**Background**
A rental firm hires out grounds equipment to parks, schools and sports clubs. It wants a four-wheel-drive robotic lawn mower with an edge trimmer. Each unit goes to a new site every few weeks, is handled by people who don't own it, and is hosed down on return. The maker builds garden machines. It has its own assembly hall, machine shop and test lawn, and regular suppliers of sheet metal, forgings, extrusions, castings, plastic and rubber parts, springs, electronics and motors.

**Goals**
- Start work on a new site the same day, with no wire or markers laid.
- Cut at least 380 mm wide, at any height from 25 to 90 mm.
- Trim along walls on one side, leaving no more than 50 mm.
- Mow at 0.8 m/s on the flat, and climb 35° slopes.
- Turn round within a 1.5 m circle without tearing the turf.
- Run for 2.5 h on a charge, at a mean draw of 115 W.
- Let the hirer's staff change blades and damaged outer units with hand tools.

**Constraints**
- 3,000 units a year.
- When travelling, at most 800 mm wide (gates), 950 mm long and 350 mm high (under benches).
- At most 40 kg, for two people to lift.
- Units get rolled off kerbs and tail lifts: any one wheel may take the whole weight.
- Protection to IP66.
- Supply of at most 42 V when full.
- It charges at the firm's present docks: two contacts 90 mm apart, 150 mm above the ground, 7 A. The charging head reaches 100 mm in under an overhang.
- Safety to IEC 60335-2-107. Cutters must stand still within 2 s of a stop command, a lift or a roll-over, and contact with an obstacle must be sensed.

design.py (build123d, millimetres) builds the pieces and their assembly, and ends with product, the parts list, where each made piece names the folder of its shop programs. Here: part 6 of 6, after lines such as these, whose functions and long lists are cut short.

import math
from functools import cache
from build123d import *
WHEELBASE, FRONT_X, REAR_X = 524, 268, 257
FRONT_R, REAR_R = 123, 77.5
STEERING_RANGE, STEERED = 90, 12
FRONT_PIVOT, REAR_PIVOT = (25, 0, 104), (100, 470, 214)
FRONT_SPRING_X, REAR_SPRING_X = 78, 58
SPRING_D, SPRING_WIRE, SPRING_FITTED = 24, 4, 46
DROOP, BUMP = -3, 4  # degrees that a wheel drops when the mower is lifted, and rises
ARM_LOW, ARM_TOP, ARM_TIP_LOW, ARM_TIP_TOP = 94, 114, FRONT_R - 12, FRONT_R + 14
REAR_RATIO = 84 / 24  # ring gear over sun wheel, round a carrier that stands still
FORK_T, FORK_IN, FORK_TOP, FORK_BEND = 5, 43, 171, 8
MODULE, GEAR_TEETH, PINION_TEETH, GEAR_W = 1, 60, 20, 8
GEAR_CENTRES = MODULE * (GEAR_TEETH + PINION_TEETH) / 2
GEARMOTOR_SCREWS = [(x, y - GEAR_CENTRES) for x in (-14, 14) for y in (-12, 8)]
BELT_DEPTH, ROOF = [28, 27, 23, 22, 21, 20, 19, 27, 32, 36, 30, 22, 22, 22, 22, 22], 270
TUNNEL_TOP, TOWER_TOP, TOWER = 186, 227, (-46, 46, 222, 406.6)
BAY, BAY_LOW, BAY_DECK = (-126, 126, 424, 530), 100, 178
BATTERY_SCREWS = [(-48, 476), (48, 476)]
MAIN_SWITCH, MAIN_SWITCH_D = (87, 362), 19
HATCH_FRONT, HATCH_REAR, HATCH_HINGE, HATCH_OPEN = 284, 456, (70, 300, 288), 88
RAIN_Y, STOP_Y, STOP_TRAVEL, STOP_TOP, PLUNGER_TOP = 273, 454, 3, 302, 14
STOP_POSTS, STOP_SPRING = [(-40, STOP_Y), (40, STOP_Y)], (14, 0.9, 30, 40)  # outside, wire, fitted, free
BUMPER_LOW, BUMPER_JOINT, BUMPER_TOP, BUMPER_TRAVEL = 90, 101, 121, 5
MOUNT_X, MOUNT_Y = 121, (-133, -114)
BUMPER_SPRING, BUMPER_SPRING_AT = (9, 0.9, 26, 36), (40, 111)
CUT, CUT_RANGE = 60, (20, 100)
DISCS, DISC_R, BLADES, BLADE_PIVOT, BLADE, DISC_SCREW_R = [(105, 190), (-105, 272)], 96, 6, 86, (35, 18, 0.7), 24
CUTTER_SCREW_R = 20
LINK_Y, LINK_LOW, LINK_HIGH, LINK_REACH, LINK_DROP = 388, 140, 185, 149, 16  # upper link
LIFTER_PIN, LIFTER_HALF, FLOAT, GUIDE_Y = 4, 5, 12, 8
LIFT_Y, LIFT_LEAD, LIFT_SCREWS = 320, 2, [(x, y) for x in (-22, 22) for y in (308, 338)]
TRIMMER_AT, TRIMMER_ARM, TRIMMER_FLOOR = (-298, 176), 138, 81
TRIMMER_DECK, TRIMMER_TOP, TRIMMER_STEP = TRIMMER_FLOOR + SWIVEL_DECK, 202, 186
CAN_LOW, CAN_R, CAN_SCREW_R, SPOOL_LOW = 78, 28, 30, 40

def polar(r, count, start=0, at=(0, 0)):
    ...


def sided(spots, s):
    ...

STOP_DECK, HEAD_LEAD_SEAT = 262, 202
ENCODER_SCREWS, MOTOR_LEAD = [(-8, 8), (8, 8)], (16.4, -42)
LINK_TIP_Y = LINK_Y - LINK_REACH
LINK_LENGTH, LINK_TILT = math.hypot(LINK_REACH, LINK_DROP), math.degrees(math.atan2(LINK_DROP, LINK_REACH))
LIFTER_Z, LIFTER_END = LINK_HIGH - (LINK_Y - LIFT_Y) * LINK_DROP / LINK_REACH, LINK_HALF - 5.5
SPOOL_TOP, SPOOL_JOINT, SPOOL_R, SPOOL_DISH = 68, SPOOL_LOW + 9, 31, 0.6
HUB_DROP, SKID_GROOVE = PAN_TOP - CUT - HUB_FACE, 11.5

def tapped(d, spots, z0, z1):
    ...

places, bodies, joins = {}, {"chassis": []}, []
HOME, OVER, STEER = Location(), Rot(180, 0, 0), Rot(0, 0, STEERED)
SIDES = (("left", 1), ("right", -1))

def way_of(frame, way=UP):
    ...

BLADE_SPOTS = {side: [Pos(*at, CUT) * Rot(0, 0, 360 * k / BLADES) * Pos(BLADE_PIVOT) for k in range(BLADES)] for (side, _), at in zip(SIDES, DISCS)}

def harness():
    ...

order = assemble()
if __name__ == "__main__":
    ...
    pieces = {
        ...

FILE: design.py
        "Grommet 2x3": {"bought": "slit sealing grommet, EPDM, 12 mm hole, 3 mm panel, for two 3 mm cables", "finish": "black rubber", "material": "rubber", "grams": 1, "flexible": True},
        "Grommet 10": {"bought": "slit sealing grommet, EPDM, 20 mm hole, 3 mm panel, for a 10 mm cable", "finish": "black rubber", "material": "rubber", "grams": 3, "flexible": True},
        "Socket": {"bought": "keyed push-pull connector, IP67, 12 contacts (5 of 8 A), for a 12 mm hole: panel socket with its flange seal, lead and board plug", "finish": "black plastic", "material": "PA6-GF30", "grams": 9, "threads": [{"male": True, "d": 12, "pitch": 1, "from": [0, 0, 0], "to": [0, 0, 9]}]},
        "Socket nut": {"bought": "lock nut M12 x 1, 14 across flats", "finish": "nickel", "material": "brass C360", "grams": 1.2, "threads": [{"male": False, "d": 12, "pitch": 1, "from": [0, 0, 0], "to": [0, 0, 2.5]}]},
        "Plug": {"bought": "keyed push-pull connector, IP67, 12 contacts (5 of 8 A), for a 12 mm hole: plug, moulded onto its lead", "finish": "black plastic", "material": "PA6-GF30", "grams": 4},
        "Vent": {"bought": "membrane pressure vent M12 x 1, IP67, with its O-ring", "finish": "black plastic", "material": "PA6", "grams": 2, "threads": [{"male": True, "d": 12, "pitch": 1, "from": [0, 0, 0], "to": [0, 0, 7]}]},
        "Battery socket": {"bought": "sealed blind-mate battery socket with a side lead, 2 x 40 A, 2 x 10 A and 3 signal contacts", "finish": "black plastic", "material": "PA6-GF30 V0", "grams": 22, "threads": [{"male": True, "d": 18, "pitch": 1, "from": [0, 0, 0], "to": [0, 0, -6]}]},
        "Battery socket nut": {"bought": "lock nut M18 x 1, 21 across flats", "finish": "nickel", "material": "brass C360", "grams": 2.5, "threads": [{"male": False, "d": 18, "pitch": 1, "from": [0, 0, 0], "to": [0, 0, 2.5]}]},
        "Main switch": {"bought": "sealed battery isolator switch with a removable key, 48 V DC 50 A, IP67, for a 19 mm hole", "finish": "black plastic", "material": "PA6-GF30 V0", "grams": 30, "threads": [{"male": True, "d": 19, "pitch": 1, "from": [0, 0, 0], "to": [0, 0, -12]}]},
        "Main key": {"bought": "sealed battery isolator switch with a removable key, 48 V DC 50 A, IP67, for a 19 mm hole", "finish": "#e23a2c plastic", "material": "PA6-GF30 V0", "grams": 4},
        "Main switch nut": {"bought": "lock nut M19 x 1, 22 across flats", "finish": "nickel", "material": "brass C360", "grams": 3, "threads": [{"male": False, "d": 19, "pitch": 1, "from": [0, 0, 0], "to": [0, 0, 3]}]},
        "Edge bush": {"bought": "push-in cable bush, EPDM, 8 mm hole, bore 6.4", "finish": "black rubber", "material": "rubber", "grams": 0.1},
        "Front lead sleeve": {"bought": "silicone cable sleeve 5 x 1, 6 long", "finish": "grey rubber", "material": "silicone", "grams": 0.1},
        "Rear lead sleeve": {"bought": "silicone cable sleeve 5 x 1, 6 long", "finish": "grey rubber", "material": "silicone", "grams": 0.1},
        "Front hub O-ring": {"bought": "ORING 150x2"},
        "Rear hub O-ring": {"bought": "ORING 96x2"},
        "Case O-ring": {"bought": "ORING 20x2"},
        "Lift O-ring": {"bought": "ORING 14x2"},
        "Bezel O-ring": {"bought": "ORING 7x1.5"},
        "Sealing screw 3.9x13": {"bought": "pan-head thread-forming sealing screw 3.9 x 13, A2, with an O-ring in its head", "finish": "stainless steel", "material": "stainless steel 304", "grams": 1.6, "threads": [{"male": True, "d": 3.9, "pitch": -1.35, "from": [0, 0, 0], "to": [0, 0, -13]}]},
        "Sealing screw 2.9x9.5": {"bought": "pan-head thread-forming sealing screw 2.9 x 9.5, A2, with an O-ring in its head", "finish": "stainless steel", "material": "stainless steel 304", "grams": 0.7, "threads": [{"male": True, "d": 2.9, "pitch": -1.1, "from": [0, 0, 0], "to": [0, 0, -9.5]}]},
        "Deck pin": {"bought": "hinge pin 8 x 60, A2, with two grooves for E-clips 6", "finish": "stainless steel", "material": "stainless steel 304", "grams": 23},
        "E-clip": {"bought": "DIN6799 6"},
        "Hatch magnet": {"bought": "MAGNET 6x2.5"},
        "Small grommet": {"bought": "push-in rubber grommet for a 9 mm hole, 9 x 7.6, 2.5 to 4 mm wall", "finish": "black rubber", "material": "rubber", "grams": 0.3, "flexible": True},
        "Pod grommet": {"bought": "slit sealing grommet for a 9 mm hole and a 3.5 mm cable, 4 mm wall", "finish": "black rubber", "material": "rubber", "grams": 0.5, "flexible": True},
        "Trimmer grommet": {"bought": "slit sealing grommet for a 9 mm hole and a 4 mm cable, 2.5 to 3 mm wall", "finish": "black rubber", "material": "rubber", "grams": 0.4, "flexible": True},
        "Hood seal left": {"bought": "self-adhesive closed-cell EPDM foam strip 2.5 x 3, 0.42 m", "finish": "black rubber", "material": "foam", "grams": 0.6},
        "Hood seal right": {"bought": "self-adhesive closed-cell EPDM foam strip 2.5 x 3, 0.42 m", "finish": "black rubber", "material": "foam", "grams": 0.6},
        "Buffer": {"bought": "self-adhesive rubber buffer 20 x 14 x 4.4, EPDM 60 Shore A", "finish": "black rubber", "material": "rubber EPDM", "grams": 1.4},
        "Blade screw": {"bought": "mower blade shoulder screw M4 x 8, with a locking patch", "finish": "stainless steel", "material": "stainless steel 304", "grams": 1.8, "threads": [{"male": True, "d": 4, "pitch": 0.7, "from": [0, 0, 0], "to": [0, 0, 8]}]},
        "Blade insert": {"bought": "flanged knurled threaded insert M4, 6.3 x 8, brass", "finish": "brass", "material": "brass C360", "grams": 1.6, "threads": [{"male": False, "d": 4, "pitch": 0.7, "from": [0, 0, 0], "to": [0, 0, 9]}]},
        "Front stator": {"bought": "frameless outer-rotor motor 146 x 24, 36 V, 7 N m, 14 peak, with Hall sensors", "finish": "copper", "material": "electrical steel M400-50A", "grams": 1050},
        "Front magnet ring": {"bought": "frameless outer-rotor motor 146 x 24, 36 V, 7 N m, 14 peak, with Hall sensors", "finish": "steel", "material": "mild steel S235", "grams": 620},
        "Wheel brake": {"bought": "spring-applied holding brake 112 mm, 12 N m, released by 36 V 0.2 A", "finish": "zinc steel", "material": "mild steel S235", "grams": 420},
        "Brake disc": {"bought": "spring-applied holding brake 112 mm, 12 N m, released by 36 V 0.2 A", "finish": "dark grey plastic", "material": "phenolic laminate", "grams": 40},
        "Rear stator": {"bought": "frameless outer-rotor motor 87 x 12 with its rotor bearing, 36 V, 1.2 N m, 2.4 peak, 430 rpm, with Hall sensors", "finish": "copper", "material": "electrical steel M400-50A", "grams": 270},
        "Rear magnet ring": {"bought": "frameless outer-rotor motor 87 x 12 with its rotor bearing, 36 V, 1.2 N m, 2.4 peak, 430 rpm, with Hall sensors", "finish": "steel", "material": "mild steel S235", "grams": 240},
        "Sun wheel": {"bought": "planetary hub gearbox 92 mm, 3.5:1, 8 N m, with a spring-applied brake of 2.5 N m on its sun wheel, released by 36 V 0.15 A", "finish": "steel", "material": "case-hardening steel 16MnCr5", "grams": 16},
        "Planet carrier": {"bought": "planetary hub gearbox 92 mm, 3.5:1, 8 N m, with a spring-applied brake of 2.5 N m on its sun wheel, released by 36 V 0.15 A", "finish": "zinc steel", "material": "mild steel S235", "grams": 300},
        "Ring gear": {"bought": "planetary hub gearbox 92 mm, 3.5:1, 8 N m, with a spring-applied brake of 2.5 N m on its sun wheel, released by 36 V 0.15 A", "finish": "steel", "material": "sintered steel", "grams": 150},
        "Gearmotor": {"bought": "worm gear motor 58 x 40, 24 V, 45 rpm, 1.6 N m, shaft 8 mm, pilot 12 mm", "finish": "zinc steel", "material": "zinc", "grams": 335, "threads": tapped(4, [(x, y + GEAR_CENTRES) for x, y in GEARMOTOR_SCREWS], 0, 8)},
        "Gearmotor shaft": {"bought": "worm gear motor 58 x 40, 24 V, 45 rpm, 1.6 N m, shaft 8 mm, pilot 12 mm", "finish": "steel", "material": "steel C45", "grams": 12},
        "Angle sensor": {"bought": "magnetic angle sensor board, absolute 12 bit, 5 V, lacquered, with two M3 nuts", "finish": "green plastic", "material": "FR4", "grams": 3, "threads": tapped(3, ENCODER_SCREWS, 0, -3.2)},
        "Lift motor": {"bought": "sealed lead screw gear motor 24 V, 75 rpm, Tr8x2, 300 N, with Hall counter and home switch", "finish": "zinc steel", "material": "zinc", "grams": 190},
        "Lift screw": {"bought": "sealed lead screw gear motor 24 V, 75 rpm, Tr8x2, 300 N, with Hall counter and home switch", "finish": "stainless steel", "material": "stainless steel 304", "grams": 45},
        "Lift nut": {"bought": "sealed lead screw gear motor 24 V, 75 rpm, Tr8x2, 300 N, with Hall counter and home switch", "finish": "brass", "material": "brass C360", "grams": 12},
        "Cutting motor": {"bought": "brushless cutting motor 57 mm, 36 V 190 W, 2800 rpm, sealed, with blade hub and a built-in driver that brakes it in 1 s when its run line or supply drops", "finish": "aluminium", "material": "aluminium A380", "grams": 700, "threads": tapped(4, polar(CUTTER_SCREW_R, 4, 45), 0, 9)},
        "Cutting motor hub": {"bought": "brushless cutting motor 57 mm, 36 V 190 W, 2800 rpm, sealed, with blade hub and a built-in driver that brakes it in 1 s when its run line or supply drops", "finish": "steel", "material": "steel C45", "grams": 125, "threads": tapped(4, polar(DISC_SCREW_R, 3), -HUB_DROP, 5 - HUB_DROP)},
        "Trimmer motor": {"bought": "brushless flange motor 42 mm, 36 V 90 W, 6000 rpm, with a built-in driver that brakes it in 1 s when its run line or supply drops", "finish": "black paint", "material": "aluminium A380", "grams": 380},
        "Trimmer motor shaft": {"bought": "brushless flange motor 42 mm, 36 V 90 W, 6000 rpm, with a built-in driver that brakes it in 1 s when its run line or supply drops", "finish": "steel", "material": "steel C45", "grams": 14, "threads": tapped(4, [(0, 0)], SPOOL_JOINT + 5 - CAN_LOW, SPOOL_JOINT + 17 - CAN_LOW)},
        "Trimmer line": {"bought": "nylon trimmer line 1.6 mm, 4 m", "finish": "#f0682a plastic", "material": "PA6", "grams": 9},
        "Spool feeder": {"bought": "automatic-feed trimmer spool cartridge 52 mm, with centrifugal pawl and spring", "finish": "black plastic", "material": "PA6", "grams": 12},
        "Line spool": {"bought": "automatic-feed trimmer spool cartridge 52 mm, with centrifugal pawl and spring", "finish": "black plastic", "material": "PA6", "grams": 8},
        "Battery": {"bought": "sealed lithium-ion battery pack 10S2P, 36 V (42 V full) 8 Ah, 30 A and 50 A for 10 s, with protection board, gauge, 40 A fuse, thermistor, blind-mate plug and two M4 inserts", "finish": "black plastic", "material": "PC-ABS V0", "grams": 2000, "threads": tapped(4, BATTERY_SCREWS, BAY_LOW, BAY_LOW + 7)},
        "Battery pad": {"bought": "self-adhesive foam pad 180 x 48 x 5", "finish": "black rubber", "material": "foam", "grams": 4},
        "Driver pad": {"bought": "self-adhesive acrylic thermal pad 144 x 5.5 x 1.5", "finish": "grey rubber", "material": "rubber", "grams": 2},
        "Computer pad": {"bought": "self-adhesive acrylic thermal pad 34 x 38 x 1", "finish": "grey rubber", "material": "rubber", "grams": 2.5},
        "Antenna": {"bought": "combination antenna for multiband RTK satellites, 4G and Wi-Fi on a 160 mm ground plane, 3.3 V", "finish": "white plastic", "material": "FR4", "grams": 160},
        "Display": {"bought": "sealed touch LCD module 3 inch, 3.3 V", "finish": "black plastic", "material": "glass", "grams": 30},
        "Head cameras": {"bought": "stereo and time-of-flight camera module, 5 V 3 W, sealed lenses", "finish": "#77797d plastic", "material": "PC", "grams": 70},

        "Thermal camera": {"bought": "thermal camera module, 5 V 0.5 W", "finish": "black plastic", "material": "PC", "grams": 12},
        "Side camera": {"bought": "sealed depth and colour camera, USB, 5 V 1.5 W", "finish": "black plastic", "material": "PC", "grams": 25},
        "Range sensor": {"bought": "sealed time-of-flight range sensor, 5 V", "finish": "#0c0c0e plastic", "material": "PC", "grams": 8},
        "Hall sensor": {"bought": "potted linear Hall sensor on one screw, 3.3 V", "finish": "black plastic", "material": "PA6", "grams": 2},
        "Bumper sensor": {"bought": "potted linear Hall sensor on one screw, sensing at its end, 3.3 V", "finish": "black plastic", "material": "PA6", "grams": 2},
        "Dock sensor": {"bought": "sealed infrared docking sensor, 5 V", "finish": "black plastic", "material": "PC", "grams": 7},
        "Stop switch": {"bought": "potted two-channel stop switch with its lead, 2 NC, 48 V 1 A, opens at 1.2 of 4 mm travel", "finish": "black plastic", "material": "PA6", "grams": 8},
        "Stop plunger": {"bought": "potted two-channel stop switch with its lead, 2 NC, 48 V 1 A, opens at 1.2 of 4 mm travel", "finish": "black plastic", "material": "PA6", "grams": 0.2},
        "Rain sensor": {"bought": "rain sensor with two electrodes, 5 V", "finish": "black plastic", "material": "ABS", "grams": 3},
        "Lamp LED": {"bought": "sealed LED module 5 V 1 W", "finish": "white plastic", "material": "PC", "grams": 3},
        "Lifter pin": {"bought": "half-length grooved pin ISO 8745 4 x 14, A2", "finish": "stainless steel", "material": "stainless steel 304", "grams": 1.4},
        "Guide screw": {"bought": "shoulder screw 4 x 15.5 with a 2.9 x 8 thread-forming end", "finish": "stainless steel", "material": "stainless steel 304", "grams": 2.4, "threads": [{"male": True, "d": 2.9, "pitch": -1.1, "from": [0, 0, 0], "to": [0, 0, 8]}]},
    }
    def hinge(name, on, moves, at, axis, **words):
        return {"name": name, "type": "hinge", "on": on, "moves": moves, "at": list(at), "axis": list(axis), **words}

    def slide(name, on, moves, at, axis, **words):
        return {**hinge(name, on, moves, at, axis, **words), "type": "slide"}

    def drive(joint, fixed, moving, rated, peak, speed, brake=False):
        return {"joint": joint, "by": [fixed, moving], "rated": rated, "peak": peak, "speed": speed, "brake": brake}

    def spring(copy, body, start, other, end):
        return {"copy": copy, "from": [body, list(start)], "to": [other, list(end)]}

    X, Y, Z = (1, 0, 0), (0, 1, 0), (0, 0, 1)
    joints, stops, couples, springs, drives, wheels = [], [], [], [], [], []
    for k, (side, s) in enumerate(SIDES, 1):
        front, rear, fork, steering = f"{side} front arm", f"{side} outrigger", f"{side} fork", (s * REAR_X, WHEELBASE, FORK_TOP)
        joints += [hinge(f"{side} front suspension", "chassis", front, sided([FRONT_PIVOT], s)[0], (0, -s, 0), range=[DROOP, BUMP]),
                   hinge(f"{side} front drive", front, f"{side} front wheel", (s * FRONT_X, 0, FRONT_R), X),
                   hinge(f"{side} rear suspension", "chassis", rear, sided([REAR_PIVOT], s)[0], (0, -s, 0), range=[DROOP, BUMP]),
                   hinge(f"{side} steering", rear, fork, steering, Z, range=[-STEERING_RANGE - STEERED, STEERING_RANGE - STEERED]),
                   hinge(f"{side} steering motor", rear, f"{side} steering pinion", (s * REAR_X, WHEELBASE - GEAR_CENTRES, FORK_TOP), Z),
                   hinge(f"{side} rear drive", fork, f"{side} rear wheel", (s * REAR_X, WHEELBASE, REAR_R), way_of(STEER, X)),
                   hinge(f"{side} rear motor", fork, f"{side} rear rotor", (s * REAR_X, WHEELBASE, REAR_R), way_of(STEER, X)),
                   hinge(f"{side} disc", "deck", f"{side} disc", (*DISCS[k - 1], CUT), Z), hinge(f"{side} skid plate", f"{side} disc", f"{side} skid plate", (*DISCS[k - 1], CUT), Z),
                   *(hinge(f"{side} blade {n}", f"{side} disc", f"{side} blade {n}", spot.position, Z, slack=True) for n, spot in enumerate(BLADE_SPOTS[side], 1))]
        stops += [{"joint": f"{side} front suspension", "at": end, "between": [f"Front arm {side}-1", stop]} for end, stop in ((DROOP, "Cross cover-1"), (BUMP, "Tub-1"))]
        stops += [{"joint": f"{side} rear suspension", "at": end, "between": [f"Outrigger {side}-1", "Tub-1"]} for end in (DROOP, BUMP)]
        couples += [{"follows": f"{side} steering motor", "drive": f"{side} steering", "ratio": -GEAR_TEETH / PINION_TEETH, "between": [f"Swivel pinion-{k}", f"Swivel gear-{k}"]},
                    {"follows": f"{side} rear motor", "drive": f"{side} rear drive", "ratio": -REAR_RATIO, "between": [f"Sun wheel-{k}", f"Ring gear-{k}"], "unit": True}]
        springs += [spring(f"Rear spring {side}-1", "chassis", (s * REAR_SPRING_X, REAR_PIVOT[1], BAY_DECK), rear, (s * REAR_SPRING_X, REAR_PIVOT[1], BAY_DECK + SPRING_FITTED)),
                    spring(f"Front spring {side}-1", front, (s * FRONT_SPRING_X, 0, ARM_TOP), "chassis", (s * FRONT_SPRING_X, 0, ARM_TOP + SPRING_FITTED)),
                    spring(f"Bumper spring-{k}", "chassis", places["Bumper spring"][k - 1].position, "bumper", places["Bumper spring"][k - 1].position - Vector(0, BUMPER_SPRING[2])),
                    spring(f"Stop spring-{k}", "chassis", (*STOP_POSTS[k - 1], STOP_DECK), "stop key", (*STOP_POSTS[k - 1], STOP_DECK + STOP_SPRING[2]))]
        drives += [drive(f"{side} front drive", f"Front stator-{k}", f"Front magnet ring-{k}", 7, 14, 450, True), drive(f"{side} rear drive", f"Rear stator-{k}", f"Rear magnet ring-{k}", 4, 8, 738, True),
                   drive(f"{side} steering", f"Gearmotor-{k}", f"Gearmotor shaft-{k}", 4.3, 8, 90, True), drive(f"{side} disc", f"Cutting motor-{k}", f"Cutting motor hub-{k}", 0.65, 1.3, 16800)]
        wheels += [[f"{side} front drive", f"Front tyre-{k}"], [f"{side} rear drive", f"Rear tyre-{k}"]]

    # The nut's travel for a cutting height
    def nut_at(cut):
        tilt = math.asin((LINK_DROP - (cut - CUT)) / LINK_LENGTH)
        return round(LINK_HIGH - (LINK_Y - LIFT_Y) * math.tan(tilt) - LIFTER_Z, 1)

    lowest, highest = (nut_at(cut) for cut in CUT_RANGE)
    joints += [slide("deck lift", "chassis", "lift nut", (0, LIFT_Y, LIFTER_Z), Z, range=[lowest, highest]), hinge("lift screw", "chassis", "lift screw", (0, LIFT_Y, TOWER_TOP), Z),
               slide("deck float", "lift nut", "lifter", (0, LIFT_Y, LIFTER_Z), Z, range=[0, FLOAT]),
               hinge("upper link", "chassis", "upper link", (0, LINK_Y, LINK_HIGH), (-1, 0, 0)), hinge("deck", "upper link", "deck", (0, LINK_TIP_Y, LINK_HIGH - LINK_DROP), X),
               hinge("lower link", "chassis", "lower link", (0, LINK_Y, LINK_LOW), (-1, 0, 0)),
               hinge("trimmer swing", "chassis", "trimmer", (*TRIMMER_AT, TRIMMER_DECK), Z, range=[0, 90]), hinge("trimmer swing motor", "trimmer", "trimmer pinion", (TRIMMER_AT[0], TRIMMER_AT[1] + GEAR_CENTRES, TRIMMER_DECK), Z),
               hinge("trimmer head", "trimmer", "trimmer head", (TRIMMER_AT[0], TRIMMER_AT[1] + TRIMMER_ARM, SPOOL_LOW), Z, after={"trimmer swing": 90}),
               hinge("line feed", "trimmer head", "spool", (TRIMMER_AT[0], TRIMMER_AT[1] + TRIMMER_ARM, SPOOL_LOW), Z, holds_by=["Spool feeder-1", "Line spool-1"]),
               hinge("main switch", "chassis", "main key", (*MAIN_SWITCH, ROOF), Z, range=[0, 90], holds_by=["Main switch-1", "Main key-1"]),
               slide("bumper", "chassis", "bumper", (0, MOUNT_Y[0], BUMPER_TOP), Y, range=[0, BUMPER_TRAVEL]), slide("stop key", "chassis", "stop key", (0, STOP_Y, STOP_DECK), (0, 0, -1), range=[0, STOP_TRAVEL]),
               slide("stop plunger", "chassis", "stop plunger", (0, STOP_Y, STOP_DECK), (0, 0, -1), range=[0, 4]),
               hinge("hatch", "chassis", "hatch", (0, *HATCH_HINGE[1:]), X, range=[0, HATCH_OPEN], holds_by="hand")]  # a hand holds it open, and magnets hold it shut
    stops += [{"joint": "bumper", "at": end, "between": [stop, "Computer case-1"]} for end, stop in ((0, "Bumper top-1"), (BUMPER_TRAVEL, "Buffer-1"))]
    stops += [{"joint": "stop key", "at": 0, "between": ["Key washer-1", "Lid-1"]}, {"joint": "stop key", "at": STOP_TRAVEL, "between": ["Stop key-1", "Lid-1"]}]
    stops += [{"joint": "hatch", "at": end, "between": ["Hatch-1", "Lid-1"]} for end in (0, HATCH_OPEN)]
    stops += [{"joint": "deck float", "at": 0, "between": ["Lifter-1", "Lift nut-1"]}, {"joint": "deck float", "at": FLOAT, "between": ["Guide screw-1", "Lift nut-1"]}]
    couples += [{"follows": "lift screw", "drive": "deck lift", "ratio": -360 / LIFT_LEAD, "between": ["Lift screw-1", "Lift nut-1"], "unit": True},
                {"follows": "trimmer swing motor", "drive": "trimmer swing", "ratio": GEAR_TEETH / PINION_TEETH, "between": ["Swivel pinion-3", "Swivel gear-3"]}]
    drives += [drive("deck lift", "Lift motor-1", "Lift screw-1", 300, 450, 2.5, True), drive("trimmer swing", "Gearmotor-3", "Gearmotor shaft-3", 4.3, 8, 90, True),
               drive("trimmer head", "Trimmer motor-1", "Trimmer motor shaft-1", 0.14, 0.3, 36000)]

    product = {
        "name": "Four-wheel-drive robotic lawn mower with edge trimmer",
        "yearly": 3000,
        "pieces": pieces,
        "bodies": bodies,
        "joins": joins,
        "joints": joints,
        "stops": stops,
        "loops": [{"between": ["deck", "lower link"], "at": [0, LINK_TIP_Y, LINK_LOW - LINK_DROP], "axis": list(X)},
                  {"between": ["upper link", "lifter"], "type": "slot", "at": [0, LIFT_Y, LIFTER_Z], "axis": list(X), "along": [0, LINK_REACH, LINK_DROP]}],
        "couples": couples,
        "followers": [{"joint": "deck float", "between": ["Lifter-1", "Lift nut-1"], "toward": -1},  # the deck may ride up off the nut
                      {"joint": "stop plunger", "between": ["Stop plunger-1", "Stop key-1"], "toward": -1}],  # by the switch's own spring
        "springs": springs,
        "drives": drives,
        "rolls": {"along": [0, -1, 0], "wheels": wheels},
        # Rails: 36 V (30 to 42), 30 A and 50 A for 10 s, from the pack through its fuse and protection board, its socket, 2 x 4 mm2 and the main switch under the hatch, without whose key all is dead.
        # The two tail contacts charge the pack at 7 A through the same socket, and are dead off the dock. The controller reads the rail, the contacts' voltage, the pack's thermistor and its gauge.
        # From the rail, on the driver board: the safe rail of 36 V for cutters, trimmer and brakes; two of 5 V 3 A (computer, cameras and sensors; panel board with display and lamps); 3.3 V on each board.
        # Rated and peak, 26 and 49 A in all: four hub motors (2.1, 4.1 A), a three-phase bridge each (5 A), by a lead with three phases of 0.34 mm2, Hall sensors and the brake's coil (0.2 A, on one switch for all four);
        # two cutting motors (6.2, 12 A) and the trimmer motor (2.9, 6 A), which have their own drivers, by a lead with the safe rail, run line, speed and count;
        # two steering motors, the lift and the trimmer swing (0.3, 1 A), two half-bridges each (5 A, pulsed to 24 V), by a lead that also takes their angle, range or count sensors. Their worms and the lift screw hold without current.
        # Lift and docking sensors and the stop switch go to the driver board; bumper sensors, all cameras (USB) and the three antenna leads to the computer; rain sensor and lamps to the panel board.
        # The stop switch has two channels. One feeds the run line, without which the cutters and the trimmer brake, the hub motors' phases are shorted and the other bridges are off. The other holds the safe rail on,
        # without which cutters and trimmer are dead and brake, and the wheels' brakes close. The controller reads both, stays stopped until it is started at the display, and can drop the safe rail itself:
        # it does when two arms hang at their stops for 0.3 s, or the driver board's inertial sensor reads more than 45 degrees. Near what its cameras see, it slows to 0.3 m/s, which the bumper's buffers can take.
        # Once it has rolled onto a slope of more than 35 degrees, the uphill pair of arms may hang.
        "cables": harness(),
        "order": order,
        "show": [{"move": {"deck lift": lowest * 0.7, "trimmer swing": 90, "left steering": -STEERED, "right steering": -STEERED}, "seconds": 1.5},
                 {"move": {"roll": 500, "left disc": 2160, "right disc": -2160, "left skid plate": -2160, "right skid plate": 2160, "trimmer head": -2880}, "seconds": 2.5, "steady": True},
                 {"move": {"roll": 700, "left steering": 60 - STEERED, "right steering": 60 - STEERED, "left disc": 3240, "right disc": -3240, "left skid plate": -3240, "right skid plate": 3240, "trimmer head": -4320}, "seconds": 1.2},
                 {"move": {"left steering": -45 - STEERED, "right steering": -45 - STEERED, "trimmer swing": 0, "deck lift": highest}, "seconds": 1.5}],
        "spec": {"size": [663, 830, 305], "grams": 33000, "volts": 42, "watts": 115, "ip": 66, "run_hours": 2.5},
    }
